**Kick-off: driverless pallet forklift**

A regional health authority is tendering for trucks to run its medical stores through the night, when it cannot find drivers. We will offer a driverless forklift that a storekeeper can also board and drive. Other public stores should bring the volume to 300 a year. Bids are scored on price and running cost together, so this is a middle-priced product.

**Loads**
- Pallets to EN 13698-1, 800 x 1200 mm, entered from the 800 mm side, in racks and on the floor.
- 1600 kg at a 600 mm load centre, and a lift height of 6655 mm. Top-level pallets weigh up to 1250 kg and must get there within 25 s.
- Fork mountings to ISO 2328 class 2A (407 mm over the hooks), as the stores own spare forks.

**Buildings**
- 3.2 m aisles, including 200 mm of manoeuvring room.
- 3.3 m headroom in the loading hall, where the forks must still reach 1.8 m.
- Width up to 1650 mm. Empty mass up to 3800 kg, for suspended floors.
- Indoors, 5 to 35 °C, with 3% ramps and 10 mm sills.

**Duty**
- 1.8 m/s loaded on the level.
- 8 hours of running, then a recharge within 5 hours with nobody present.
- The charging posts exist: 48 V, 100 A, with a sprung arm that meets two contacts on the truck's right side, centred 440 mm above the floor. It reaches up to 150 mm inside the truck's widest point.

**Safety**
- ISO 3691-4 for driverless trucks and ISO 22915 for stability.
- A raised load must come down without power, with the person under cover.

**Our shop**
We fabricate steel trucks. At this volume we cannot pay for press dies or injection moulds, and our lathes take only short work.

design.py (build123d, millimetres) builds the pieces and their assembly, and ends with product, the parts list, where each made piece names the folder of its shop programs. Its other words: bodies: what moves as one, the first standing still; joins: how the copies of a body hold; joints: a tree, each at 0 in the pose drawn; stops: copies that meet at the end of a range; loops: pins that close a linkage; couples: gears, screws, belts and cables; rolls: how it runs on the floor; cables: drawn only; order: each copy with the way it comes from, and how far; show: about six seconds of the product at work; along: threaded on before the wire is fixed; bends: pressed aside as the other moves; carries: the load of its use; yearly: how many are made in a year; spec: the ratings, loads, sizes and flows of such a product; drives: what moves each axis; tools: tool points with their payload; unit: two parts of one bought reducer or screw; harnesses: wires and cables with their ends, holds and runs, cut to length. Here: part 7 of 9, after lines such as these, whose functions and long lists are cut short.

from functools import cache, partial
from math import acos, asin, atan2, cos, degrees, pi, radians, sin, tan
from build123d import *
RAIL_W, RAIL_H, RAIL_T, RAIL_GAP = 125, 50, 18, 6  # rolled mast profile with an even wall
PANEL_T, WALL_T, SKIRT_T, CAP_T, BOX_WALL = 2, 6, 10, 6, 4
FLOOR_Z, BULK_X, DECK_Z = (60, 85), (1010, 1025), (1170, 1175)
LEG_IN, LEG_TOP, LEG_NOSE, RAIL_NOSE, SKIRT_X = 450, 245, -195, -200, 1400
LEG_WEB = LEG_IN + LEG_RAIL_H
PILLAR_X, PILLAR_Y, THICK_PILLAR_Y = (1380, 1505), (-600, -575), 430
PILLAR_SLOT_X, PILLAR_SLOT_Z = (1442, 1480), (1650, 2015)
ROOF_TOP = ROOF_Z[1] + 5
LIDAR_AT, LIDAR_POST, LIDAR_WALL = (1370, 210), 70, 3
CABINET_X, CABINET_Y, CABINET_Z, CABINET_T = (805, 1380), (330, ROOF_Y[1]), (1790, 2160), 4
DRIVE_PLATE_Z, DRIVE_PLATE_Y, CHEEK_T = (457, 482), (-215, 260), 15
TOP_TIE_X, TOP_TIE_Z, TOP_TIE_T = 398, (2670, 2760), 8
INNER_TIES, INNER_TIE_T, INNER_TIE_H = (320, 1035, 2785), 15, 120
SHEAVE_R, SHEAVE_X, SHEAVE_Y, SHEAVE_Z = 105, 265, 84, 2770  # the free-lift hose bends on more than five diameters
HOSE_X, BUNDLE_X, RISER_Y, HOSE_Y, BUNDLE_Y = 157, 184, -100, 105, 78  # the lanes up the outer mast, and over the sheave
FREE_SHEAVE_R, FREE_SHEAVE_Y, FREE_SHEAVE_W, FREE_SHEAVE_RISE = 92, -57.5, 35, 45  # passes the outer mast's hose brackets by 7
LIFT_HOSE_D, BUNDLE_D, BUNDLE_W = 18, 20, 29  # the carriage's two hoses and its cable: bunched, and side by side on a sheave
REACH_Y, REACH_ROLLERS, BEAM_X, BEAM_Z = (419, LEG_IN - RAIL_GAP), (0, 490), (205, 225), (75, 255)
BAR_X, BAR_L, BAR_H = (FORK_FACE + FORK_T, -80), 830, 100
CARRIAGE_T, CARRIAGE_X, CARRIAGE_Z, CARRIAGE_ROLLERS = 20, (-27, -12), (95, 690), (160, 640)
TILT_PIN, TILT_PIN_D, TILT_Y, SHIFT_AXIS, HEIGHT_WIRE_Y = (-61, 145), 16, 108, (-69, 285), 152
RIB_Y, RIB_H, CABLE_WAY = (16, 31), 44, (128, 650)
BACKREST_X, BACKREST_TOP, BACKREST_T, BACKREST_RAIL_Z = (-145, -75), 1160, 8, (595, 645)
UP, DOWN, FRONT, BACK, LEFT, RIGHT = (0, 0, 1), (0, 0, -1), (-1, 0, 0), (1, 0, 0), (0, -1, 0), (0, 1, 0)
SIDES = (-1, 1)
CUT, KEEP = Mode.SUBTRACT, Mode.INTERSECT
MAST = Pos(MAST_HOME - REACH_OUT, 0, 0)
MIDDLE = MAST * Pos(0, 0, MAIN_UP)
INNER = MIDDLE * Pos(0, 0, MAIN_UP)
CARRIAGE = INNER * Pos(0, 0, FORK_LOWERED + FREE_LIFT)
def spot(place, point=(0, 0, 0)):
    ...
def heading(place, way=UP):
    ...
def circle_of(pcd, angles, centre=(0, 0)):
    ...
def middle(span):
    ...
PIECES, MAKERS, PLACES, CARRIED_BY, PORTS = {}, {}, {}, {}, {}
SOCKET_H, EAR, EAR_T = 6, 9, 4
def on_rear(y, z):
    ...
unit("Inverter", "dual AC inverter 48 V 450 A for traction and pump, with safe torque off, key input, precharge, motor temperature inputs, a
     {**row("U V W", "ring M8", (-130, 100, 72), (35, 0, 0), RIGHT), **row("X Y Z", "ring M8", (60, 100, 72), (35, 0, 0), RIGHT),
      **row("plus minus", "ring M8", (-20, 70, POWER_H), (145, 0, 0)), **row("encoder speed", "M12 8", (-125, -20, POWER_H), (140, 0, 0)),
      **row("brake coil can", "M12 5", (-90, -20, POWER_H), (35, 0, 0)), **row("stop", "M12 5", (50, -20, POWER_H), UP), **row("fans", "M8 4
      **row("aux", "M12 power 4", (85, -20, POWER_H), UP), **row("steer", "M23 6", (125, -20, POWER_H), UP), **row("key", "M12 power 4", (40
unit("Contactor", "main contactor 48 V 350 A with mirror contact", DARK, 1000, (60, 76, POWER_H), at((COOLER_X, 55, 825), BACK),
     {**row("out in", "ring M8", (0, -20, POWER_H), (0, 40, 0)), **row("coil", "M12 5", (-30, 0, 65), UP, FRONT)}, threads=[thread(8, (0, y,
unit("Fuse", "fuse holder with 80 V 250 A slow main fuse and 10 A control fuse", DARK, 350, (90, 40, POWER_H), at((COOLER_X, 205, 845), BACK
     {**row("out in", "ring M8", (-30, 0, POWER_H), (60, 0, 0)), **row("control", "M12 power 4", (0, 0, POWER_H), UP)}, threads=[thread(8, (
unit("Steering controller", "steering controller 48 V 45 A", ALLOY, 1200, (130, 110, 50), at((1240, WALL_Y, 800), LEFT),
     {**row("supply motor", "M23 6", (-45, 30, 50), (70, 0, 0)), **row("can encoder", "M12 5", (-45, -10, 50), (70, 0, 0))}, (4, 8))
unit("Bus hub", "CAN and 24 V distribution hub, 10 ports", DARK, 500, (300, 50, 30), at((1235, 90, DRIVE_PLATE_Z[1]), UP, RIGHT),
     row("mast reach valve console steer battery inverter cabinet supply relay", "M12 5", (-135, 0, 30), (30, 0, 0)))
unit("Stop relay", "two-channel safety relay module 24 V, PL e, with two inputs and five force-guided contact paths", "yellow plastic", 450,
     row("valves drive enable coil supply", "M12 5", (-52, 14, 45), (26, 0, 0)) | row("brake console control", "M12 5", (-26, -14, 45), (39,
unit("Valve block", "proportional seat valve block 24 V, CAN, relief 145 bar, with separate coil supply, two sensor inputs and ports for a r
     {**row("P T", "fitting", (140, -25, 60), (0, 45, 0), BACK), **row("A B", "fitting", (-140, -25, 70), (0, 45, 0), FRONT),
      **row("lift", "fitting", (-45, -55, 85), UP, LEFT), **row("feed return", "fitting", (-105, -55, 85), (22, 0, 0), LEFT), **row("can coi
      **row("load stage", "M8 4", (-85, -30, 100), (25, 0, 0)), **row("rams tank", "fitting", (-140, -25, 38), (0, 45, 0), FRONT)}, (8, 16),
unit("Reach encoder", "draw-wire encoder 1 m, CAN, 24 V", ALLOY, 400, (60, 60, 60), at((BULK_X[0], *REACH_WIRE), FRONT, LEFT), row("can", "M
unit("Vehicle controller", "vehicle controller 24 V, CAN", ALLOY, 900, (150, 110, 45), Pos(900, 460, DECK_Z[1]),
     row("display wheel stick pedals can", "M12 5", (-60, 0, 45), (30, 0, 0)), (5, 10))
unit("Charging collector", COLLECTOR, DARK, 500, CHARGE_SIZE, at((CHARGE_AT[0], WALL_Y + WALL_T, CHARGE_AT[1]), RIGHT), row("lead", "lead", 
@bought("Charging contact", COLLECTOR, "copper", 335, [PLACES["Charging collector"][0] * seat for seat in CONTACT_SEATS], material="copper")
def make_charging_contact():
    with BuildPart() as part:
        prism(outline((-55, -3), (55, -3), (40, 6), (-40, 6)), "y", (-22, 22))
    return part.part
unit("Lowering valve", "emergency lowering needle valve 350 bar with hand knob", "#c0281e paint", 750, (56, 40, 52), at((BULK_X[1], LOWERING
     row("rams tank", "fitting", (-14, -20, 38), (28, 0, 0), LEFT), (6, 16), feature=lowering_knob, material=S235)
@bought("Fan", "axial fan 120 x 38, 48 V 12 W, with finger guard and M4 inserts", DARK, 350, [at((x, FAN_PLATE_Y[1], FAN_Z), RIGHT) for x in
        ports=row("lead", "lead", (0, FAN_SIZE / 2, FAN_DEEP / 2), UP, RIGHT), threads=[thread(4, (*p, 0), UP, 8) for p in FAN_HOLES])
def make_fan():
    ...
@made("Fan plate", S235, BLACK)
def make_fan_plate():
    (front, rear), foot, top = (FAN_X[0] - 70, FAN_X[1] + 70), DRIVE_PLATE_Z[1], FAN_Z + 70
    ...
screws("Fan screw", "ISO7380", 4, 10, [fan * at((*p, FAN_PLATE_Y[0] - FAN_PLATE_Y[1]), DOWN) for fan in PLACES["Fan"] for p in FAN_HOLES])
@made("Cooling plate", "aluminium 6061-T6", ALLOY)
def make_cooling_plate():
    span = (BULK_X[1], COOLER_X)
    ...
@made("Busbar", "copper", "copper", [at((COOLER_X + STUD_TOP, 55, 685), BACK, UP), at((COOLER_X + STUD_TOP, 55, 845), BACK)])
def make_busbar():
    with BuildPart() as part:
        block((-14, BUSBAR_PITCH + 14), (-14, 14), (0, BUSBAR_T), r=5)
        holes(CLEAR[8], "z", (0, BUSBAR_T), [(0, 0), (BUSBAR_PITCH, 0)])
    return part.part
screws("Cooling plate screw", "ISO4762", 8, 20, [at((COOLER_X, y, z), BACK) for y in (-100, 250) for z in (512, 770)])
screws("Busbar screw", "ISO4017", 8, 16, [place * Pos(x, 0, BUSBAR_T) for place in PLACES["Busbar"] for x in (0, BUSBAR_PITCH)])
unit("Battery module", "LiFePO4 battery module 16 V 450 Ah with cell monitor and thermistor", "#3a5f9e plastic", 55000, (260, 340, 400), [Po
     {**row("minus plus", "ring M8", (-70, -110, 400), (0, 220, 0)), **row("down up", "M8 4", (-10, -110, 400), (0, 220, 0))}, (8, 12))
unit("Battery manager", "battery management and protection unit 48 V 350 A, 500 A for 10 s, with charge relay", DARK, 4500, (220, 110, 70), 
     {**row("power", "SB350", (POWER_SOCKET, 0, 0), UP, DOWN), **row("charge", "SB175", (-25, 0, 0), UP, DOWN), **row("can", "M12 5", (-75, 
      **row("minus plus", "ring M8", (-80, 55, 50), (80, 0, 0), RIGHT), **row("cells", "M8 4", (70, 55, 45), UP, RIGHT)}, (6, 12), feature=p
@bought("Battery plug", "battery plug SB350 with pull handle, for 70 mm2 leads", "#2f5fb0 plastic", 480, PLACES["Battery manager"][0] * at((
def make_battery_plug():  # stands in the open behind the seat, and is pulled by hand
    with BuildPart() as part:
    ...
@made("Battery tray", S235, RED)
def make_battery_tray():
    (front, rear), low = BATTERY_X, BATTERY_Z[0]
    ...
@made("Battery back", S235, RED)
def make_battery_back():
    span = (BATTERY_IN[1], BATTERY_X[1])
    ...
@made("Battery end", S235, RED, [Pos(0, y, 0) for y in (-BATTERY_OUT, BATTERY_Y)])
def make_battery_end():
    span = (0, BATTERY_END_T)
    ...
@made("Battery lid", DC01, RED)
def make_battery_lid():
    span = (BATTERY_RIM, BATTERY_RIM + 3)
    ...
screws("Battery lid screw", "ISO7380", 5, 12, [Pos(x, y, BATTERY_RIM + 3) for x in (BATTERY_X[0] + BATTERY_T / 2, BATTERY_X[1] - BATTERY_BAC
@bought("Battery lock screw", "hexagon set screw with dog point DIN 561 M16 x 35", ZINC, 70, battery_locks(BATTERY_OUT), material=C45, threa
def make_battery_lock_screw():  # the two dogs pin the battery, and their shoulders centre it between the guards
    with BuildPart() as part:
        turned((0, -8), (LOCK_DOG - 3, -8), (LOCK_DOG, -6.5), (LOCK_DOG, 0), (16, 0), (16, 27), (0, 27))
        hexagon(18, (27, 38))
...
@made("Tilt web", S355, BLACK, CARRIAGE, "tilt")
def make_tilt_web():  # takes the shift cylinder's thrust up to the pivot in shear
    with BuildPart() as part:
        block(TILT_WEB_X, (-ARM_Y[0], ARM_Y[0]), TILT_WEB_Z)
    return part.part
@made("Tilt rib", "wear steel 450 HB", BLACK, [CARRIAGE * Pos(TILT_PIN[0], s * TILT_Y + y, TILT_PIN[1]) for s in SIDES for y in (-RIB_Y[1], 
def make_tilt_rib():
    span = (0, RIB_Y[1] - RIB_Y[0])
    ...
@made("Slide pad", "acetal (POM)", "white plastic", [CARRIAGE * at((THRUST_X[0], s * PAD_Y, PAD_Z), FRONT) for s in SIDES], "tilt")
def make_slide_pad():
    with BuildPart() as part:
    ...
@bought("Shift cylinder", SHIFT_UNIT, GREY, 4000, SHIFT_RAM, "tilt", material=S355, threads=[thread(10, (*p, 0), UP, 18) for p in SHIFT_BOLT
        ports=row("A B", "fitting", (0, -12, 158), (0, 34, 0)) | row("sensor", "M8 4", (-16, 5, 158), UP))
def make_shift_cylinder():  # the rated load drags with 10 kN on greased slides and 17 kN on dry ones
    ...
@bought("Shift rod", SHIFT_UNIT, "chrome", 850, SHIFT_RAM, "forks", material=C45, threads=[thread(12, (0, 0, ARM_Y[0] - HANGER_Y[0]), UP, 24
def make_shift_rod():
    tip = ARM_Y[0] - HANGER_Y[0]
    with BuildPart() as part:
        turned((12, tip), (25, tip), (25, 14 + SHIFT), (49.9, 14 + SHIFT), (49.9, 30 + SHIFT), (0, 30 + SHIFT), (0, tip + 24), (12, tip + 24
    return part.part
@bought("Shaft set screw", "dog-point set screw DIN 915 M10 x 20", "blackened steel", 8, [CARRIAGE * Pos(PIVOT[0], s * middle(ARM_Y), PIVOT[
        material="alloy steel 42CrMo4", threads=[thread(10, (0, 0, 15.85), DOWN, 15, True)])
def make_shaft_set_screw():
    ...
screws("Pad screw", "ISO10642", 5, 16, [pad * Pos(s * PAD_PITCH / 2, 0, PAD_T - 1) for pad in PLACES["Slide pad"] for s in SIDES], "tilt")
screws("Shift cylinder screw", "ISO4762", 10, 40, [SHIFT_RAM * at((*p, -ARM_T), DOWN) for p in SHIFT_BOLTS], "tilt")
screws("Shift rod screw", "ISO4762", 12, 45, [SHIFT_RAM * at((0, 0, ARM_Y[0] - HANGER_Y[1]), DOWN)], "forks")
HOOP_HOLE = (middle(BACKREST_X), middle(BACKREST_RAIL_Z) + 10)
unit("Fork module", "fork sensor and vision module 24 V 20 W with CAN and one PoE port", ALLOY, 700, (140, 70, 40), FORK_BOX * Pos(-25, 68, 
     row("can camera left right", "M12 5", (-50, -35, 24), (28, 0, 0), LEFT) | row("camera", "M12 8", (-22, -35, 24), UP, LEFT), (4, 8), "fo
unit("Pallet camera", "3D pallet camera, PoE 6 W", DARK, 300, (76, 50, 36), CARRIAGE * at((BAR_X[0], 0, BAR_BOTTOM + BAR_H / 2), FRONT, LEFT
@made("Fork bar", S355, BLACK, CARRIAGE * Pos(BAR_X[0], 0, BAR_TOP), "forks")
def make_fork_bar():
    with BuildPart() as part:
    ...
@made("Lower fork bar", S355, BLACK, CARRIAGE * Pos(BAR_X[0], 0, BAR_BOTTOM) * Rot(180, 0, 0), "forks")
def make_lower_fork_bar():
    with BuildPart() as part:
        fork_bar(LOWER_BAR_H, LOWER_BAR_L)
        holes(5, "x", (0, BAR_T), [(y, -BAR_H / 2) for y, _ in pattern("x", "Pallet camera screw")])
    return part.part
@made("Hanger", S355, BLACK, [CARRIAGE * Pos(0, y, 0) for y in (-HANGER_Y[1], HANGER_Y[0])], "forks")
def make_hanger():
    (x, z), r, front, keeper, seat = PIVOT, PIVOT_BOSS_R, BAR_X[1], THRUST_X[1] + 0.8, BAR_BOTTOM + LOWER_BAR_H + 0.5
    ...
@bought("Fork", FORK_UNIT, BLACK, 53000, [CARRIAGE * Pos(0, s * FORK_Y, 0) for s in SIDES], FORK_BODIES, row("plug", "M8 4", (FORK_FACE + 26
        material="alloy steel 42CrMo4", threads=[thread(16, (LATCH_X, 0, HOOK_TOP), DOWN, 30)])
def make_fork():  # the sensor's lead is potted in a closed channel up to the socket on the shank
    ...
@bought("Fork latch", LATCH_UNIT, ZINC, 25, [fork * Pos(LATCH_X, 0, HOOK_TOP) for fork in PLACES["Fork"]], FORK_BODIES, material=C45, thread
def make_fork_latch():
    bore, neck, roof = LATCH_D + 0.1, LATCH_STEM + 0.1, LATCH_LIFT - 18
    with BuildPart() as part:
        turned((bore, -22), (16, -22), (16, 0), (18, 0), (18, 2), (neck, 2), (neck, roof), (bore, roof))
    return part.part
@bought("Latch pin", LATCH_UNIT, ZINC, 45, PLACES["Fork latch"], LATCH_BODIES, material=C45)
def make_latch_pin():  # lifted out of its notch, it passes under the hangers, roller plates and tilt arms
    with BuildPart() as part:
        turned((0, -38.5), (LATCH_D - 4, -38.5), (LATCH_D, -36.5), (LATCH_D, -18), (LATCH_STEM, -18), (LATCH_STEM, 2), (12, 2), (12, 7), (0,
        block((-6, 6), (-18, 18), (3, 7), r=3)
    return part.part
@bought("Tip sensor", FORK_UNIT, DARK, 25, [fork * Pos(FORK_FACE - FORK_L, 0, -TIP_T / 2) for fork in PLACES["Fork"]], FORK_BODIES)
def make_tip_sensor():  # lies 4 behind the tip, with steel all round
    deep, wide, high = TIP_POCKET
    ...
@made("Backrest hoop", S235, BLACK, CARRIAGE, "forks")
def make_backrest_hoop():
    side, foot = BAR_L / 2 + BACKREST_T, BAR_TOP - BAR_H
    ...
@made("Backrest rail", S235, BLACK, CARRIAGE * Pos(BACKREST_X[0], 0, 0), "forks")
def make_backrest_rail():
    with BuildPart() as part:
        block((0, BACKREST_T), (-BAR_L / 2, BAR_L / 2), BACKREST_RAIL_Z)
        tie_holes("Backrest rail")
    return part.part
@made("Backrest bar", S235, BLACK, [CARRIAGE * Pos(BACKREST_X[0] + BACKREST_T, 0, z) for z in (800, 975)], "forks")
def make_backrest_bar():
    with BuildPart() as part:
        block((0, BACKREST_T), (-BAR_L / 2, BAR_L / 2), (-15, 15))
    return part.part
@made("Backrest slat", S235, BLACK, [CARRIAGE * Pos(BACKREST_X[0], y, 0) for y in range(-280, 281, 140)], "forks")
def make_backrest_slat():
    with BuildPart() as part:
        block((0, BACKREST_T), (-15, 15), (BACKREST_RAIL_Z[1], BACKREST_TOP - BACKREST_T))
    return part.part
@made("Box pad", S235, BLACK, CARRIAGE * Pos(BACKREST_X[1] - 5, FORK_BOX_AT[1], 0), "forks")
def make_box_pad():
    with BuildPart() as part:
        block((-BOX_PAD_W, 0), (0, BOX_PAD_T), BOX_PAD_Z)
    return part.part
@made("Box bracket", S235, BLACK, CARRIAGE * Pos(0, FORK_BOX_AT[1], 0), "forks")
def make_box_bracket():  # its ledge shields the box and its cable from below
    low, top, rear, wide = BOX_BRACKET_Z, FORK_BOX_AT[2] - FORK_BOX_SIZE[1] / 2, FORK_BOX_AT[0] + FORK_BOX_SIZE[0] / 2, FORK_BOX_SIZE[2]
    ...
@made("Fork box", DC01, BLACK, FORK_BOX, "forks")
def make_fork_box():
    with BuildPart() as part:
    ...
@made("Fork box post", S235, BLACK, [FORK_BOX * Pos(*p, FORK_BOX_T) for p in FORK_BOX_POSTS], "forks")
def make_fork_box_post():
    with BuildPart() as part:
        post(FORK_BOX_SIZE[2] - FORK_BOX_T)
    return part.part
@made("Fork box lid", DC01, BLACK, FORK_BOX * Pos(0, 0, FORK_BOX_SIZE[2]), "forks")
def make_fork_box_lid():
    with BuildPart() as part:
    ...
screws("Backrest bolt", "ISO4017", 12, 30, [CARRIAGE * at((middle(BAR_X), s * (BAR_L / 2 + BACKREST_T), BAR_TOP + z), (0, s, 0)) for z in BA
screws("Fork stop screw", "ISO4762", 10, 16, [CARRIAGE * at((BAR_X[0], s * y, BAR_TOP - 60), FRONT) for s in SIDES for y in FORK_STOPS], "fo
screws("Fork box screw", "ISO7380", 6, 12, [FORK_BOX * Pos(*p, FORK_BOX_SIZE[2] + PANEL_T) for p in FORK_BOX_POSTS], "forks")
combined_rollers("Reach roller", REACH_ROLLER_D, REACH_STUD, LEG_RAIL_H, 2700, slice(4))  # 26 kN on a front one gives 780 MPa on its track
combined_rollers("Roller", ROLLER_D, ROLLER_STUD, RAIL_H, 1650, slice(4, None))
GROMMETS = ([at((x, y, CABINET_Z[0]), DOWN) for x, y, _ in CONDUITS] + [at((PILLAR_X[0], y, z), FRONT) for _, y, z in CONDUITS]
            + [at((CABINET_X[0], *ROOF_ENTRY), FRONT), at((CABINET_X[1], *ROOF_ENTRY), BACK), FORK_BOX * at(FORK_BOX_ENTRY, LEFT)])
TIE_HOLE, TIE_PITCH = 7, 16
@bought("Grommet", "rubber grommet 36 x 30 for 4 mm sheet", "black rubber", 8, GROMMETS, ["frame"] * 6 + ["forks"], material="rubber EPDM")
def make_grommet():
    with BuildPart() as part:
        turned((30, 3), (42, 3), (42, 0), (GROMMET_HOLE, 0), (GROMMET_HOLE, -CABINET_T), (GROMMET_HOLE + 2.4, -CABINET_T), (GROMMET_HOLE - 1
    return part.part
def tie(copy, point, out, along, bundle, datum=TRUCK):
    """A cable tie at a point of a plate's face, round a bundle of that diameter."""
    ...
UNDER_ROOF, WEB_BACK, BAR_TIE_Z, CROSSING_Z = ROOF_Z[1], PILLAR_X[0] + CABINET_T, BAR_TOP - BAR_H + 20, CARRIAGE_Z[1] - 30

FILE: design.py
TIES = {
    **{f"web{k}{n}": tie("Pillar web-1", (WEB_BACK, y, z), BACK, UP, d) for k, (y, d) in enumerate(((452, 18), (492, 20))) for n, z in enumerate((1250, 1000))},
    "floor": tie("Floor plate-1", (1042, -55, FLOOR_Z[1]), UP, BACK, 17),
    "rear0": tie("Drive plate-1", (1575, -110, DRIVE_PLATE_Z[0]), DOWN, RIGHT, 7), "rear1": tie("Drive plate-1", (1575, 110, DRIVE_PLATE_Z[0]), DOWN, RIGHT, 7),
    "wall0": tie("Bulkhead-1", (BULK_X[1], -470, 780), BACK, UP, 6), "wall1": tie("Bulkhead-1", (BULK_X[1], -470, 930), BACK, UP, 6),
    "deck0": tie("Deck-1", (900, -380, DECK_Z[1]), UP, RIGHT, 11), "deck1": tie("Deck-1", (800, -120, DECK_Z[1]), UP, RIGHT, 11), "deck2": tie("Deck-1", (800, 125, DECK_Z[1]), UP, RIGHT, 13),
    "bulk0": tie("Bulkhead-1", (BULK_X[1], 592, 1000), BACK, UP, 7), "bulk1": tie("Bulkhead-1", (BULK_X[1], 592, 830), BACK, UP, 7),
    "bulk2": tie("Bulkhead-1", (BULK_X[1], 450, 830), BACK, UP, 7),
    **{f"roof{k}": tie("Roof plate-1", (1365, y, UNDER_ROOF), DOWN, RIGHT, d) for k, (y, d) in enumerate(((-230, 11), (110, 15)))},
    "support": tie("Support plate-1", (300, RISER_Y, BEAM_Z[1] - 10), DOWN, BACK, 21, MAST),
    "carriage": tie("Carriage plate-1", (CARRIAGE_X[1], FREE_SHEAVE_Y, 360), BACK, UP, 21, CARRIAGE),
    **{f"climb{k}": tie(f"Roller plate-{k + 1}", (35, s * CARRIAGE_IN, 505), (0, -s, 0), UP, d, CARRIAGE) for k, (s, d) in enumerate(zip(SIDES, (14, 7)))},
    "cross": tie("Carriage plate-1", (CARRIAGE_X[0], 0, CROSSING_Z), FRONT, RIGHT, 14, CARRIAGE),
    "backrest": tie("Backrest bar-1", (BACKREST_T, -30, 0), BACK, RIGHT, 7, PLACES["Backrest bar"][0]),
    "bar": tie("Fork bar-1", (BAR_X[0], 0, BAR_TIE_Z), FRONT, UP, 6, CARRIAGE),
    **{f"rail{k}": tie("Backrest rail-1", (BACKREST_X[0] + BACKREST_T, y, middle(BACKREST_RAIL_Z)), BACK, RIGHT, d, CARRIAGE) for k, (y, d) in enumerate(((70, 4), (-90, 12), (-320, 13)))},
    "stage": tie("Top tie-1", (TOP_TIE_X, -215, middle(TOP_TIE_Z)), BACK, UP, 5, MAST),
    **{f"brake{k}": tie("Bulkhead-1", (BULK_X[0], y, 270), FRONT, RIGHT, 6) for k, y in enumerate((-240, 190, -400, 400))},
    **{f"under{k}": tie("Deck-1", (900, y, DECK_Z[0]), DOWN, RIGHT, 5) for k, y in enumerate((80, 340))},
    "lamp": tie("Cabinet end-1", (CABINET_X[0], 465, 1850), FRONT, UP, 5),
    "pillar": tie("Pillar web-1", (WEB_BACK, 452, 1750), BACK, UP, 5),
    "skirt": tie("Skirt-1", (0, 0, SKIRT_T), UP, BACK, 6, on_rear(-460, 185)),
    "corner": tie("Roof plate-1", (1365, -520, UNDER_ROOF), DOWN, RIGHT, 5),
    "rafter": tie("Roof bar-3", (-6, 315, 2185), FRONT, RIGHT, 6, PLACES["Roof bar"][2]),
}
HOLDS = {name: {"tie": copy, "at": spot(place, (0, 0, bundle / 2 + 0.5)), "along": heading(place, BACK)} for name, (copy, place, bundle) in TIES.items()}
for k, clamp in enumerate(HOSE_CLAMPS):
    for lane, side in zip(("bundle", "hose"), SIDES):
        HOLDS[f"{lane}{k}"] = {"by": f"Hose clamp-{k + 1}", "at": spot(clamp, (side * CLAMP_LANE, 0, CLAMP_H / 2)), "along": heading(clamp, RIGHT)}
HOLDS["window"] = {"tie": "Hose bracket-4", "at": spot(PLACES["Hose bracket"][3], (HOSE_LANES[1], 0, 11)), "along": BACK}
for k, bracket in enumerate(LEG_BRACKETS):
    HOLDS[f"leg{k}"] = {"tie": f"Hose bracket-{k + 5}", "at": spot(bracket, (HOSE_LANES[0] + 4, 0, 3.5)), "along": BACK}
for k in (0, 1):
    HOLDS[f"inner{k}"] = {"tie": f"Hose bracket-{k + 11}", "at": spot(INNER_BRACKETS[k], (HOSE_LANES[1], 0, BUNDLE_D / 2 + 1)), "along": UP}
    HOLDS[f"mouth{k}"] = {"at": [*CONDUITS[k][:2], CABINET_Z[0] + 30], "along": UP}
    HOLDS[f"slim{k}"] = {"tie": "Slim pillar-1", "at": [middle((PILLAR_SLOT_X[1], PILLAR_X[1])), PILLAR_Y[1] + 3, (1760, 1990)[k]], "along": UP}
HOLDS |= {name: {"at": list(point), "along": along} for name, point, along in (
    ("bay0", (1262, 285, 630), RIGHT), ("bay1", (1530, 430, 420), UP), ("rear2", (1535, 350, 190), UP), ("cowl", (808, 392, 1270), UP), ("eave", (1415, 330, 2120), RIGHT), ("entry", (1330, 420, 2085), (-1, 1, 0)),
    ("door", (1120, 500, 1960), UP), ("motors", (1440, 360, 825), RIGHT), ("brakes", (1060, 0, 245), BACK), ("hub", (1185, 360, 715), (0.2, -1, -0.3)), ("box", spot(GROMMETS[6], (0, 0, -18)), UP))}
# Ends and ties that are fitted on the sub-assemblies, while a hand still reaches them
EARLY = {"Lift manifold screw-1": ("Lift manifold.free", "support"), "Restraint bolt-1": ("hose0", "bundle0"), "Pressure filter-1": ("Valve block.feed", "Valve block.rams", "Valve block.tank", "window", "under0", "under1", "bulk1"),
         "Height encoder screw-1": ("Tilt cylinder.can", "Tilt cylinder.A", "Tilt cylinder.shift", "Tilt cylinder.height", "Height encoder.can", "carriage", "climb0", "climb1"), "Fork module screw-1": ("rail1",)}
FITTING = {name: {"after": step} for step, names in EARLY.items() for name in names} | {"Battery manager.charge": {"fitted_in_place": True}}
FITTING |= {"Radio antenna-1.plug": {"exit": RIGHT}, "Radio antenna-2.plug": {"exit": FRONT}}
FITTING |= {end: {"exit": heading(hood, FRONT)} for end, hood in zip(("Scanner-1.right", "Scanner-2.left"), SCANNER_HOODS)}
FITTING["Battery plug.leads"] = {"on": "Battery manager-1", "drawn": "Battery plug-1", "row": UP, "pitch": 35, "amps": 350, "mm2": 70}

def tie_holes(plate):
    for copy, place, _ in TIES.values():
        piece, _, number = copy.rpartition("-")
        if piece == plate:
            with Locations(*[PLACES[plate][int(number) - 1].inverse() * place * Pos(0, s * TIE_PITCH / 2, -14) for s in SIDES]):
                Cylinder(TIE_HOLE / 2, 30, mode=CUT)


COLOURS = ("brown", "blue", "white", "black", "grey", "pink", "violet", "orange", "green", "yellow", "red", "grey-pink")


def cable(kind, d, nets, pins, amps, far_pins=None, others=0.1):
    return {"kind": kind, "d": d, "cores": [[net, a, b, colour, amps if k < 2 else others] for k, (net, a, b, colour) in enumerate(zip(nets.split(), pins, far_pins or pins, COLOURS))]}


def multicore(kind, d, nets):
    return cable(kind, d, nets, [str(k + 1) for k in range(len(nets.split()))], 0.3, others=0.05)


def hose(size, d):
    return {"kind": f"black hydraulic hose DN{size}", "d": d}


def pair(nets, amps, pins="13"):
    return cable("2x0.75 cable", 5.5, nets, pins, amps, "13")


def quad(nets):
    return cable("4x0.34 screened cable", 5.7, nets, "1234", 0.1)


def light(nets):
    return cable("4x0.25 robot cable", 4.8, nets, "1234", 0.05)


def heavy(net, colour, amps, pins=(1, 1)):
    return net, *pins, f"{70 if amps > 200 else 50} mm2 silicone {colour}", amps


BATTERY_AMPS, PUMP_AMPS, TRACTION_AMPS, CHARGE_AMPS = 245, 230, 160, 100
BUS = cable("4x0.5 screened twisted-pair robot cable", 7, "+24V GND CAN_H CAN_L", "2345", 2)
MAST_BUS = cable("4x0.75 screened twisted-pair robot cable", 7, "+24V GND CAN_H CAN_L", "2345", 2)
SENSOR = cable("4x0.34 screened cable", 5.7, "+24V GND A B", "1324", 0.3)
STUB = cable("4x0.34 screened twisted-pair cable", 5.7, "+24V GND CAN_H CAN_L", "2345", 0.3)  # CiA 303-1 pins, as on the bus
TIP = cable("3x0.14 robot cable", 3.5, "+24V GND A", "134", 0.05)  # IEC 60947-5-2 pins
FEEDBACK = multicore("6x0.14 screened twisted-pair cable", 5, "+24V GND A B TEMP TEMP_RETURN")
SAFE_ENCODER = multicore("6x0.14 screened twisted-pair cable", 5, "+24V GND A+ A- B+ B-")
FIELDS = multicore("12x0.14 screened cable", 6.3, "+24V GND OSSD_1 OSSD_2 FIELD_A1 FIELD_A2 FIELD_B1 FIELD_B2 FIELD_C1 FIELD_C2 FIELD_D1 FIELD_D2")
LAN, COAX = {"kind": "Cat6", "d": 6}, {"kind": "coax", "d": 3}
HALF_TURN = range(0, 181, 30)
OVER_SHEAVE = {y: [spot(MIDDLE, (x, y, z)) for x, z in circle_of(2 * SHEAVE_R, HALF_TURN, (SHEAVE_X, SHEAVE_Z))] for y in (HOSE_Y, BUNDLE_Y)}
LENGTHS = {  # free lengths of the runs, in their order
    "Module link 1": [165], "Cell bus 1": [235], "Module link 2": [165], "Cell bus 2": [235], "Cell bus 3": [250], "Pack plus": [410], "Pack minus": [1070], "Battery lead": [455, 550],
    "Charging lead": [745], "Traction phase U": [185], "Pump phase U": [310], "Traction phase V": [185], "Pump phase V": [275], "Traction phase W": [185], "Pump phase W": [250],
    "Key": [330, 365], "Traction encoder": [175], "Coil drive": [235], "Torque off": [175], "Brake": [370], "Contactor coil": [560], "Relay supply": [90], "Valve coils": [585],
    "Wheel brakes": [485, 270, 161, 305, 282, 282, 116, 225, 211, 300, 282, 282, 116], "Pump speed": [320], "Steering supply": [430], "Steering phases": [375], "Steering encoder": [405],
    "Inverter bus": [180], "Steering bus": [655], "Battery bus": [600, 260], "Valve bus": [490], "Reach bus": [875], "Suction hose": [262], "Pressure hose": [430], "Return hose": [243],
    "Reach-in hose": [435], "Reach-out hose": [505], "Lift hose": [280, 970], "Ram hose left": [157], "Ram hose right": [365], "Free-lift hose": [1585, 546, 218, 420, 2787, 245],
    "Carriage supply": [160, 165, 585, 280, 285, 215, 355, 420, 920, 1572, 546, 172, 430, 2787, 240, 716, 1986, 150, 153, 120], "Shift hose A": [185], "Shift hose B": [230], "Shift sensor": [190],
    "Twin hose push": [135], "Twin hose pull": [135], "Forks": [265, 260, 105, 310, 310, 390, 360, 209, 325, 280, 290, 166, 231, 535, 100, 89, 90, 100],
    "Console": [210, 151, 490, 295, 246, 380, 345, 160, 180, 150, 165], "Console bus": [480, 171, 360, 385, 310, 261, 445, 305], "Display": [175],
    "Cabinet supply": [235, 275, 360, 310, 710, 251, 525, 180, 105, 135, 165],
    "Safety": [365, 340, 320, 310, 375, 355, 345, 675, 251, 640, 160, 345, 95, 275, 170, 600, 221, 370, 540, 335, 200, 255],
    "Roof": [385, 341, 270, 175, 140, 245, 300, 230, 255, 330, 220, 480, 105, 231, 330, 295, 465, 425, 390, 585, 570, 630, 480, 495], "Board supply": [460], "Computer supply": [185],
    "Safety supply": [365], "Stop button": [470], "Safety contacts": [415], "Lamp commands": [220], "Warning lamp": [545, 380], "Safety data": [205], "Screen": [360], "Sounder": [185],
    "Buttons": [200, 140, 120, 135], "Antenna upper": [190], "Antenna lower": [335], "Fans": [116, 130], "Lowering hose rams": [190], "Lowering hose tank": [140], "Antenna main": [130],
    "Antenna diversity": [260],
}
HARNESSES = []


def harness(name, after, lines, runs=None, leaving=None):
    """lines: (what, from, to), an end being "Copy.port"; runs: ends, holds and points; leaving: the way a wire leaves a ring terminal."""
    keys = {end: f"x{k + 1}" for k, end in enumerate(dict.fromkeys(end for line in lines for end in line[1:3]))}
    ends = {}
    for end, key in keys.items():
        copy, port = end.split(".")
        copy += "" if copy[-1].isdigit() else "-1"
        if copy == "Interface board-1":
            ends[key] = {"board": copy, "ref": port, "keyed": "coding pegs"}
            continue
        piece, _, number = copy.rpartition("-")
        (foot, way, kind), place = PORTS[piece][port], PLACES[piece][int(number) - 1]
        ends[key] = {"on": copy, "by": kind, "at": spot(place, Vector(foot) + Vector(way) * SOCKET_H), "out": heading(place, way), **FITTING.get(end, {})}
        if kind.startswith("ring"):
            ends[key] |= {"row": ends[key]["out"], "out": leaving[list(keys).index(end)]}
        elif kind.startswith("M"):
            ends[key]["keyed"] = "coloured coding rings"
    lengths, laid = iter(LENGTHS.get(name, ())), []
    for run in runs or [[line[1], *line[3:], line[2]] for line in lines]:
        nodes, via = run["via"] if isinstance(run, dict) else run, []
        for node in nodes[:-1]:
            via += [keys.get(node, node), next(lengths, 0)] if isinstance(node, str) else [list(node)]
        via.append(keys.get(nodes[-1], nodes[-1]))
        laid.append({**run, "via": via} if isinstance(run, dict) else via)
    used = [node for run in laid for node in (run["via"] if isinstance(run, dict) else run) if isinstance(node, str)]
    HARNESSES.append({"name": name, "after": after, "ends": ends, "holds": {node: HOLDS[node] | FITTING.get(node, {}) for node in used if node in HOLDS}, "runs": laid,
                      "wires": [[what[0], f"{keys[a]}.{what[1]}", f"{keys[b]}.{what[2]}", *what[3:]] for what, a, b, *_ in lines if isinstance(what, tuple)],
                      "cables": [{**what, "from": keys[a], "to": keys[b]} for what, a, b, *_ in lines if isinstance(what, dict)]})


def tied(*nodes):
    return {"via": nodes, "cover": "ties"}


def lead(name, after, *line, leaving=None):
    harness(name, after, [line], leaving=leaving)


IN_BATTERY, IN_BAY, ON_MAST, LAST = "Battery manager screw-1", "@battery lock 2", "Backrest bolt-1", "Grommet-7"
for k in (1, 2):
    lead(f"Module link {k}", IN_BATTERY, heavy(f"LINK{k}", "orange", BATTERY_AMPS), f"Battery module-{k}.plus", f"Battery module-{k + 1}.minus", leaving=(RIGHT, LEFT))
    lead(f"Cell bus {k}", IN_BATTERY, SENSOR, f"Battery module-{k}.up", f"Battery module-{k + 1}.down")
lead("Cell bus 3", IN_BATTERY, SENSOR, "Battery module-3.up", "Battery manager.cells")
lead("Pack plus", IN_BATTERY, heavy("PACK+", "red", BATTERY_AMPS), "Battery module-3.plus", "Battery manager.plus", (760, 420, 800), (820, 455, 935), leaving=(LEFT, FRONT))
lead("Pack minus", IN_BATTERY, heavy("PACK-", "black", BATTERY_AMPS), "Battery module-1.minus", "Battery manager.minus", (880, -330, 715), (920, 50, 715), leaving=((0.5, 1, 0), LEFT))
harness("Battery lead", IN_BAY, [(heavy("B+", "red", BATTERY_AMPS, (2, 1)), "Battery plug.leads", "Fuse.in", (1128, 518, 985), (1128, 490, 890), (1132, 400, 850)),
                                 (heavy("B-", "black", BATTERY_AMPS), "Battery plug.leads", "Inverter.minus", (1102, 522, 955), (1104, 505, 860), (1125, 420, 780), (1138, 320, 730))],
        leaving=(None, RIGHT, RIGHT))
harness("Charging lead", IN_BAY, [(heavy(net, colour, CHARGE_AMPS, (pin, pin)), "Charging collector.lead", "Battery manager.charge") for net, pin, colour in (("CHG+", 1, "red"), ("CHG-", 2, "black"))],
        [["Charging collector.lead", (1226, 545, 510), (1210, 505, 650), (1100, 470, 720), (1075, 460, 840), (1098, 452, 960), "Battery manager.charge"]])
for a, b in zip("UVW", "XYZ"):
    lead(f"Traction phase {a}", IN_BAY, heavy(a, "orange", TRACTION_AMPS), f"Inverter.{a}", f"Traction motor.{a}", leaving=(BACK, FRONT))
    lead(f"Pump phase {a}", IN_BAY, heavy(b, "orange", PUMP_AMPS), f"Inverter.{b}", f"Pump motor.{b}", leaving=(BACK, LEFT))
harness("Key", IN_BAY, [(cable("1x1.5 cable", 4.5, "KEY_IN", "1", 7), "Key switch.plug", "Fuse.control", (1250, 100, 870)), (cable("1x1.5 cable", 4.5, "KEY", "3", 7, "1"), "Key switch.plug", "Inverter.key", (1255, 70, 780))])
lead("Traction encoder", IN_BAY, FEEDBACK, "Inverter.encoder", "Traction motor.encoder")
lead("Coil drive", IN_BAY, cable("4x0.5 cable", 5.7, "BRAKE_DRIVE BRAKE- COIL_DRIVE COIL-", "1234", 1.1, others=0.5), "Inverter.coil", "Stop relay.drive", (1265, 60, 625))
lead("Torque off", IN_BAY, light("TEST_1 STO_1 TEST_2 STO_2"), "Inverter.stop", "Stop relay.enable", (1250, 130, 625))
lead("Brake", IN_BAY, pair("BRAKE+ BRAKE-", 1.1), "Stop relay.brake", "Brake body.coil", (1285, 110, 720), (1255, 50, 805))
lead("Contactor coil", IN_BAY, cable("4x0.5 cable", 5.7, "COIL+ COIL- MIRROR_IN MIRROR_OUT", "1234", 0.5), "Stop relay.coil", "Contactor.coil", (1250, 130, 690), (1190, -60, 715), (1110, -70, 810))
lead("Relay supply", IN_BAY, pair("+24V GND", 2), "Bus hub.relay", "Stop relay.supply", (1255, 226, 600))
lead("Valve coils", IN_BAY, pair("VALVES+ GND", 2), "Stop relay.valves", "Valve block.coils", (1285, 50, 610), (1235, -75, 600), (1200, -98, 520), (1200, -95, 440), (1215, -60, 370))
harness("Wheel brakes", IN_BAY, [(cable("2x0.5 cable", 5, "WHEEL+ WHEEL-", pins, 1.1, "13"), "Inverter.brake", f"Wheel brake-{k}.plug") for k, pins in ((1, "13"), (2, "24"))],
        [["Inverter.brake", (1195, -45, 560), (1185, -66, 480), (1150, -10, 265), "brakes"],
         *[["brakes", (1003, (-110, 70)[k], 255), f"brake{k}", f"brake{k + 2}", (BRAKE_LEAD[0] + 5, s * (LEG_IN - 12), BRAKE_LEAD[1] + 5), (BRAKE_LEAD[0], s * (LEG_WEB - RAIL_T / 2), BRAKE_LEAD[1]),
            *[f"leg{k + n}" for n in (0, 2, 4)], f"Wheel brake-{k + 1}.plug"] for k, s in enumerate(SIDES)]])
lead("Pump speed", IN_BAY, FEEDBACK, "Inverter.speed", "Pump motor.speed", (1255, 150, 650))
harness("Fans", IN_BAY, [(cable("2x0.25 cable", 4, "FAN+ FAN-", pins, 0.25, "12"), "Inverter.fans", f"Fan-{k}.lead") for k, pins in ((1, "13"), (2, "24"))])
lead("Steering supply", IN_BAY, cable("2x4 cable", 9.8, "+48V B-", "13", 17), "Inverter.steer", "Steering controller.supply", (1210, 270, 620), (1195, 390, 800))
lead("Steering phases", IN_BAY, cable("3x4 motor cable", 10.1, "SU SV SW", "123", 20, others=20), "Steering controller.motor", "Steering motor.motor")
lead("Steering encoder", IN_BAY, SENSOR, "Steering controller.encoder", "Steering motor.encoder", (1245, 260, 830))
lead("Inverter bus", IN_BAY, BUS, "Bus hub.inverter", "Inverter.can", (1232, 90, 628))
lead("Steering bus", IN_BAY, BUS, "Bus hub.steer", "Steering controller.can", (1230, 110, 760), (1215, 300, 790))
lead("Battery bus", IN_BAY, BUS, "Bus hub.battery", "Battery manager.can", (1230, 200, 680), (1120, 380, 720), (1040, 440, 765), "bulk2", (1050, 440, 905), (1090, 410, 985))
lead("Valve bus", IN_BAY, BUS, "Bus hub.valve", "Valve block.can", (1255, -30, 610), (1202, -85, 480), (1195, -50, 395))
lead("Reach bus", IN_BAY, BUS, "Bus hub.reach", "Reach encoder.can", (1220, -50, 615), (1180, -78, 480), (1165, -130, 300), (1020, -150, 242), (980, -230, 245), (972, -330, 240))
lead("Suction hose", IN_BAY, hose(25, 32), "Oil filter.hose", "Gear pump.in")
lead("Pressure hose", IN_BAY, hose(12, 20), "Filter head.out", "Valve block.P", (1260, 320, 343), (1160, 232, 345))
lead("Return hose", IN_BAY, hose(16, 23), "Valve block.T", "Tank spigot.hose")
lead("Reach-in hose", "Spring pin-2", hose(6, 12), "Valve block.A", "Weld elbow.hose", (1100, -255, 280), (1015, -280, 212))
lead("Reach-out hose", "Spring pin-2", hose(6, 12), "Valve block.B", "Port elbow-4.hose", (1135, -265, 355), (1210, -280, 258))
for port in PORTS["Lowering valve"]:
    lead(f"Lowering hose {port}", "Lowering valve screw-1", hose(4, 8), f"Valve block.{port}", f"Lowering valve.{port}")
harness("Lift hose", ON_MAST, [(hose(12, LIFT_HOSE_D), "Valve block.lift", "Lift manifold.in")], [["Valve block.lift", "floor", (925, 40, 85), (820, 235, 80), (720, 20, 110), "Lift manifold.in"]])
for k, side in enumerate(("left", "right")):
    lead(f"Ram hose {side}", ON_MAST, hose(8, 14), f"Lift manifold.{side}", f"Port elbow-{k + 1}.hose")
harness("Free-lift hose", ON_MAST, [(hose(12, LIFT_HOSE_D), "Lift manifold.free", "Port elbow-3.hose")],
        [["Lift manifold.free", "hose0", "hose1", "hose2", spot(MAST, (340, 0, 2510)), "hose3", *OVER_SHEAVE[HOSE_Y], "hose4", "Port elbow-3.hose"]])
harness("Carriage supply", ON_MAST, [(hose(5, 10), "Valve block.feed", "Tilt cylinder.feed"), (hose(5, 10), "Valve block.return", "Tilt cylinder.return"), (MAST_BUS, "Bus hub.mast", "Tilt cylinder.can"),
                            (light("+24V LOAD_B GND LOAD_A"), "Valve block.load", "Load sensor.plug"), (light("+24V STAGE_B GND STAGE_A"), "Valve block.stage", "Stage encoder.plug")],
        [["Valve block.feed", "window"], ["Valve block.return", "window"], ["Bus hub.mast", (1222, -75, 595), (1188, -100, 480), (1160, -135, 260), "window"],
         *[[f"Valve block.{port}", (1170, y, 255), "window"] for port, y in (("load", -105), ("stage", -85))],
         ["Load sensor.plug", spot(MAST, (245, -200, 205)), spot(MAST, (255, -130, 228)), "support"], ["Stage encoder.plug", spot(MAST, (355, -255, 2960)), "stage", spot(MAST, (350, -160, 2460)), "bundle2"],
         ["window", (925, -30, 215), (830, 190, 220), (740, 0, 225), "support"],
         tied("support", spot(MAST, (BUNDLE_X + 20, RISER_Y, 250)), spot(MAST, (BUNDLE_X, RISER_Y, 330)), "bundle0", "bundle1", "bundle2"),
         ["bundle2", spot(MAST, (375, -10, 2490)), "bundle3", *OVER_SHEAVE[BUNDLE_Y], "bundle4", spot(INNER, (BUNDLE_X - 4, 10, INNER_TIES[0])), "inner0", "inner1",
          *[spot(FREE_SHEAVE, p) for p in circle_of(2 * FREE_SHEAVE_R, HALF_TURN)], "carriage"],
         *[["carriage", f"Tilt cylinder.{port}"] for port in ("feed", "return", "can")]])
for port, z in (("A", 276), ("B", 312)):
    lead(f"Shift hose {port}", ON_MAST, hose(4, 8), f"Tilt cylinder.{port}", f"Shift cylinder.{port}", spot(CARRIAGE, (-22, -118, z)))
lead("Shift sensor", ON_MAST, TIP, "Tilt cylinder.shift", "Shift cylinder.sensor", spot(CARRIAGE, (-20, -128, 296)), spot(CARRIAGE, (-72, -108, 295)))
for port, (foot, _, _) in TWIN_PORTS[0].items():  # in front of the anchor, below the chain's end
    lead(f"Twin hose {port}", "Anchor pin-6", hose(3, 6), f"Tilt cylinder.{port}", f"Twin cylinder.{port}", spot(CARRIAGE, (-18, 0, TILT_PIN[1] + foot[1])))
# The chain and the sheaves sweep the back of the carriage plate, so both cables climb the roller plates and cross on its front.
harness("Forks", LAST, [(BUS, "Height encoder.can", "Tilt cylinder.height"), (BUS, "Tilt cylinder.forks", "Fork module.can"), (LAN, "Pallet camera.plug", "Fork module.camera"),
                        (TIP, "Fork-1.plug", "Fork module.left"), (TIP, "Fork-2.plug", "Fork module.right")],
        [["Tilt cylinder.height", "climb0"], ["Tilt cylinder.forks", "climb0"], ["Height encoder.can", "climb1"],
         *[[f"climb{k}", spot(CARRIAGE, (middle(CARRIAGE_X), s * CABLE_WAY[0], CABLE_WAY[1])), spot(CARRIAGE, (-45, s * 80, CROSSING_Z)), "cross"] for k, s in enumerate(SIDES)],
         ["cross", *[spot(CARRIAGE, p) for p in ((-45, 75, 678), (-80, 135, 735), (-115, 75, 790))], "backrest"], ["backrest", spot(CARRIAGE, (-122, -160, 715)), "rail2"],
         ["Pallet camera.plug", "bar", spot(CARRIAGE, (-125, -10, 560)), "rail1"],
         ["Fork-1.plug", spot(CARRIAGE, (-126, -170, 575)), "rail2"], ["Fork-2.plug", spot(CARRIAGE, (-126, 245, 590)), "rail0", "rail1"],  # slack for all five notches
         tied("rail1", "rail2"),
         {"via": ["rail2", spot(CARRIAGE, (HOOP_HOLE[0], -BAR_L / 2, HOOP_HOLE[1])), spot(CARRIAGE, (-95, -475, 700)), spot(GROMMETS[6], (0, 0, 50)), spot(GROMMETS[6]), "box"], "cover": "spiral"},
         *[["box", f"Fork module.{port}"] for port in ("can", "camera", "left", "right")]])
harness("Console", "Pedal screw-1", [(SENSOR, "Pedals.plug", "Vehicle controller.pedals"), (SENSOR, "Steering column.plug", "Vehicle controller.wheel"), (STUB, "Joystick.plug", "Vehicle controller.stick")],
        [["Pedals.plug", "wall0", "wall1", (1058, -500, 1172), (990, -470, 1205), "deck0", "deck1", "deck2", (800, 230, 1168), (800, 300, 1150), (803, 385, 1175), "cowl"], ["Steering column.plug", (1040, -480, 1225), (930, -450, 1200), "deck0"], ["Joystick.plug", "deck2"],
         *[["cowl", f"Vehicle controller.{port}"] for port in ("pedals", "wheel", "stick")]])
harness("Console bus", LAST, [(BUS, "Vehicle controller.can", "Bus hub.console"), (light("TEST_C DRIVER_A TEST_D DRIVER_B"), "Stop button-2.plug", "Stop relay.console")],
        [["Vehicle controller.can", (962, 510, 1315), (965, 560, 1175), (1005, 560, 1125), (1040, 565, 1118), "bulk0", "bulk1", (1110, 550, 735), "hub", (1200, 220, 650), "Bus hub.console"],
         ["Stop button-2.plug", (*spot(CONSOLE_STOP)[:2], DECK_Z[0]), (925, -40, 1135), "under0", "under1", (950, 480, 1135), (1017, 500, 1125), (1058, 540, 1110), (1042, 590, 1070), "bulk0"], ["hub", (1280, 230, 680), "Stop relay.console"]])
lead("Display", LAST, STUB, "Vehicle controller.display", "Display.plug")


def conduit(k):
    x, y, z = CONDUITS[k]
    return {"via": [f"mouth{k}", (x, y, CABINET_Z[0] - 20), (x - 5 - 20 * k, y, z + 130), (PILLAR_X[0] - 25, y, z + 3), (PILLAR_X[0] + 25, y, z - 5), (PILLAR_X[0] + 55, y, z - 65), f"web{k}0"], "cover": f"conduit {(19, 21)[k]}"}


harness("Cabinet supply", LAST,
        [(cable("2x1.5 cable", 7.5, "+48V B-", "13", 5), "Inverter.aux", "Converter.in"), (pair("+24V GND", 4), "Converter.hub", "Bus hub.supply"),
         (BUS, "Computer.can", "Bus hub.cabinet"), (quad("SAFE_A SAFE_B GND READ_BACK"), "Safety controller.relay", "Stop relay.control")],
        [*[[end, "mouth0"] for end in ("Converter.in", "Converter.hub", "Computer.can", "Safety controller.relay")], conduit(0), tied("web00", "web01", (1385, 455, 830), (1290, 320, 770), "bay0"),
         *[["bay0", end] for end in ("Inverter.aux", "Stop relay.control", "Bus hub.supply", "Bus hub.cabinet")]])
GUARDS = {"left": (FIELDS, "Scanner-1.right"), "right": (FIELDS, "Scanner-2.left"), "rear": (FIELDS, "Scanner-3.right"), "bumper": (SENSOR, "Bumper.plug"),
          "seat": (light("TEST_E SEAT_A TEST_F SEAT_B"), "Seat.switch"), "speed": (SAFE_ENCODER, "Traction motor.safety"), "angle": (SAFE_ENCODER, "Steering motor.safety")}
harness("Safety", LAST, [(*source, f"Safety controller.{port}") for port, source in GUARDS.items()],
        [*[[f"Safety controller.{port}", "mouth1"] for port in GUARDS], conduit(1), tied("web10", "web11", (1490, 510, 780), "bay1"), ["Seat.switch", (1440, 470, 925), "web11"],
         ["Traction motor.safety", (1510, 200, 760), "motors"], ["Steering motor.safety", "motors"], tied("motors", (1420, 460, 860), "web11"),
         ["Scanner-1.right", "skirt", spot(SCANNER_HOLES[0], (-45, 0, 42)), spot(SCANNER_HOLES[0]), (1555, -200, 230), "rear0", "rear1", (1550, 330, 370), "bay1"],
         ["Scanner-2.left", spot(SCANNER_HOLES[2], (50, 0, 50)), spot(SCANNER_HOLES[2]), "bay1"],
         ["Scanner-3.right", spot(SCANNER_HOLES[1], (-4, 4, 30)), spot(SCANNER_HOLES[1], (0, 4, 0)), "rear2"], ["Bumper.plug", spot(SCANNER_HOLES[3]), "rear2"], ["rear2", "bay1"]])
harness("Roof", LAST,
        [(LAN, "Radio.plug", "Computer.radio"), (LAN, "Obstacle camera.plug", "Computer.camera"), (LAN, "Lidar.plug", "Computer.lidar"), (pair("+24V INDICATE", 0.1, "12"), "Interface board.J8", "Rear indicator.plug"),
         (pair("+24V INDICATE", 0.1, "12"), "Interface board.J9", "Indicator.plug"), (pair("+24V SPOT", 0.25, "12"), "Interface board.J10", "Blue spot.plug"),
         (light("DOOR_A PILLAR_A DOOR_B PILLAR_B"), "Interface board.J6", "Stop button-3.plug"), (light("PILLAR_A STOP_A PILLAR_B STOP_B"), "Interface board.J12", "Stop box.plug")],
        [["Radio.plug", (*RADIO_HOLE, ROOF_TOP + 5), (*RADIO_HOLE, UNDER_ROOF - 10), "roof0"], tied("roof0", "roof1", "eave", (1425, ROOF_ENTRY[0] - 10, ROOF_ENTRY[1] + 5), spot(GROMMETS[5]), "entry"), ["Rear indicator.plug", "roof1"],
         ["Blue spot.plug", (1360, 200, 2160), "eave"], ["Obstacle camera.plug", (1352, -90, 2205), "roof1"], ["Lidar.plug", (*LIDAR_AT, UNDER_ROOF - 20), "eave"], ["Indicator.plug", "rafter", (1200, 270, 2160), (1290, 240, 2130), "eave"],
         ["Stop button-3.plug", "pillar", (1430, 390, 1980), (1440, 285, 2080), "eave"], ["Stop box.plug", "slim0", "slim1", (1400, -560, 2130), "corner", (1345, -400, 2215), "roof0"],
         *[["entry", end] for end in ("Computer.radio", "Computer.camera", "Computer.lidar", *[f"Interface board.J{k}" for k in (8, 9, 10, 6, 12)])]])
lead("Board supply", LAST, cable("2x1.5 cable", 7.5, "VIN GND", "12", 4, "13"), "Interface board.J1", "Converter.out", (1100, 470, 1990))
lead("Computer supply", LAST, pair("+24V GND", 2.5, "12"), "Interface board.J2", "Computer.power")
lead("Safety supply", LAST, pair("+24V GND", 0.8, "12"), "Interface board.J3", "Safety controller.board")
lead("Stop button", LAST, quad("TEST_A DOOR_A TEST_B DOOR_B"), "Interface board.J4", "Stop button.plug")
lead("Safety contacts", LAST, quad("TEST_A STOP_A TEST_B STOP_B"), "Interface board.J5", "Safety controller.stop")
lead("Lamp commands", LAST, quad("IN1 IN2 IN3 GND"), "Interface board.J7", "Computer.lamps")
lead("Warning lamp", "Hood screw-1", cable("2x0.5 cable", 5, "+24V WARN", "12", 0.45, "13"), "Interface board.J11", "Warning lamp.plug", spot(GROMMETS[4], (8, 0, 0)), (775, 420, 2030), "lamp", (800, 475, 1640), (835, 480, 1560))
lead("Safety data", LAST, STUB, "Computer.safety", "Safety controller.data")
lead("Screen", LAST, LAN, "Computer.screen", "Screen.plug")
lead("Sounder", LAST, pair("SOUND GND", 0.2), "Computer.sounder", "Sounder.plug", (860, 500, 2020))
harness("Buttons", LAST, [(cable("2x0.25 cable", 4, f"+24V KEY{k}", f"{2 * k - 1}{2 * k}", 0.02, "13"), "Computer.buttons", f"Push button-{k}.plug") for k in (1, 2, 3)],
        [["Computer.buttons", "door"], *[["door", f"Push button-{k}.plug"] for k in (1, 2, 3)]])
for k, port in enumerate(("upper", "lower")):
    lead(f"Antenna {port}", LAST, COAX, f"Antenna-{k + 1}.plug", f"Computer.{port}", spot(GROMMETS[4], (0, 4 * SIDES[k], 0)))
for k, port in enumerate(("main", "diversity"), 1):
    lead(f"Antenna {port}", LAST, COAX, f"Radio.{port}", f"Radio antenna-{k}.plug")


# ======== Order of assembly, with the joins that each step makes
JOINS = []


def named(name):
    """The copies of a piece, or those listed after a colon: "Piston:1,2"."""
    piece, _, numbers = name.partition(":")
    return [f"{piece}-{k}" for k in (numbers.split(",") if numbers else range(1, len(PLACES[piece]) + 1))]


def place_of(copy):
    piece, _, number = copy.rpartition("-")
    return PLACES[piece][int(number) - 1]


def body_of(copy):
    piece, _, number = copy.rpartition("-")
    return CARRIED_BY[piece][int(number) - 1]


def join(name, **joins):
    for kind, others in joins.items():
        for other in map(named, others.split("+")):
            mine = named(name)
            JOINS.extend([mine[k % len(mine)], other[k % len(other)], kind] for k in range(max(len(mine), len(other))))


def moves(way, travel):
    return {} if way is None else {"path": way} if isinstance(way, list) else {"from": list(way), "travel": travel}


def put(name, way=None, travel=300, **joins):
    """One step. Names joined by + are the parts of one bought unit."""
    join(name.split("+")[0], **joins)
    return [{"put": [copy for part in name.split("+") for copy in named(part)], **moves(way, travel)}]


def fit(*names, travel=70, sign=1, then=None, **joins):
    """Copies that go in along their own z axes; then: the rest of their way out."""
    steps = []
    for name in names:
        join(name, **joins)
        ways = {}
        for copy in named(name):
            ways.setdefault(tuple(heading(place_of(copy), (0, 0, sign))), []).append(copy)
        steps += [{"put": group, **moves([[v * travel for v in way], *then] if then else way, travel)} for way, group in ways.items()]
    return steps


def screwed(*names, travel=70, then=None):
    return [step for name in names for step in fit(name, travel=travel, then=then) + fit(name + " screw", travel=40)]


def group(name, steps, way=None, travel=300, **more):
    return [{"group": name, "steps": steps}, {"put": ["@" + name], **moves(way, travel), **more}]


def stretched(name):
    return [{"put": named(name), "from": heading(place_of(named(name)[0]), DOWN), "travel": 70}]


def wound(name):
    return [{"put": named(name), "in_place": "wound"}]


def cylinder(name, base, tube, collar, gland, rod, piston, bolt, piston_strip, rod_strip, *gland_seals, piston_seal=None, extra=()):
    out = tuple(heading(place_of(named(base)[0])))
    inner, outer = (put(piston_seal.replace("Piston", "Bolt"), out), stretched(piston_seal)) if piston_seal else ([], [])
    return (put(base) + put(tube, out, weld=base) + put(collar, out, weld=tube) + list(extra)
            + group(name + " rod", put(piston) + inner + put(rod, out) + fit(bolt) + outer + wound(piston_strip), out, 2400)
            + group(name + " gland", put(gland) + [s for seal in gland_seals for s in stretched(seal)] + wound(rod_strip), out, 1800))


def piston_cylinder(k, name, base, tube, rod, extra=()):
    collar, gland, *rest = [f"{piece}:{k}" for piece in ("Ram collar", "Ram gland", "Piston", "Piston bolt", "Piston strip", "Rod strip", "Rod wiper", "Rod seal", "Gland seal")]
    return cylinder(name, base, tube, collar, gland, rod, *rest, piston_seal=f"Piston seal:{k}", extra=extra)


def rollers(name, first, *plates):
    sides = [(f"{k},{k + 2}", way, plate) for k, way, plate in zip((first, first + 1), (LEFT, RIGHT), plates)]
    return ([step for pair, way, plate in sides for step in put(f"{name} stud:{pair}", way, weld=plate)]
            + [step for pair, way, _ in sides for part in ("ring", "cap") for step in put(f"{name} {part}:{pair}", way)]
            + fit(f"{name} cap screw:" + ",".join(str(2 * first + n) for n in range(-1, 7))))


def anchor(k, travel=None, way=UP):
    return group(f"anchor {k}", put(f"Chain anchor:{k}") + put(f"Check nut:{k}", DOWN, 100), way, travel)
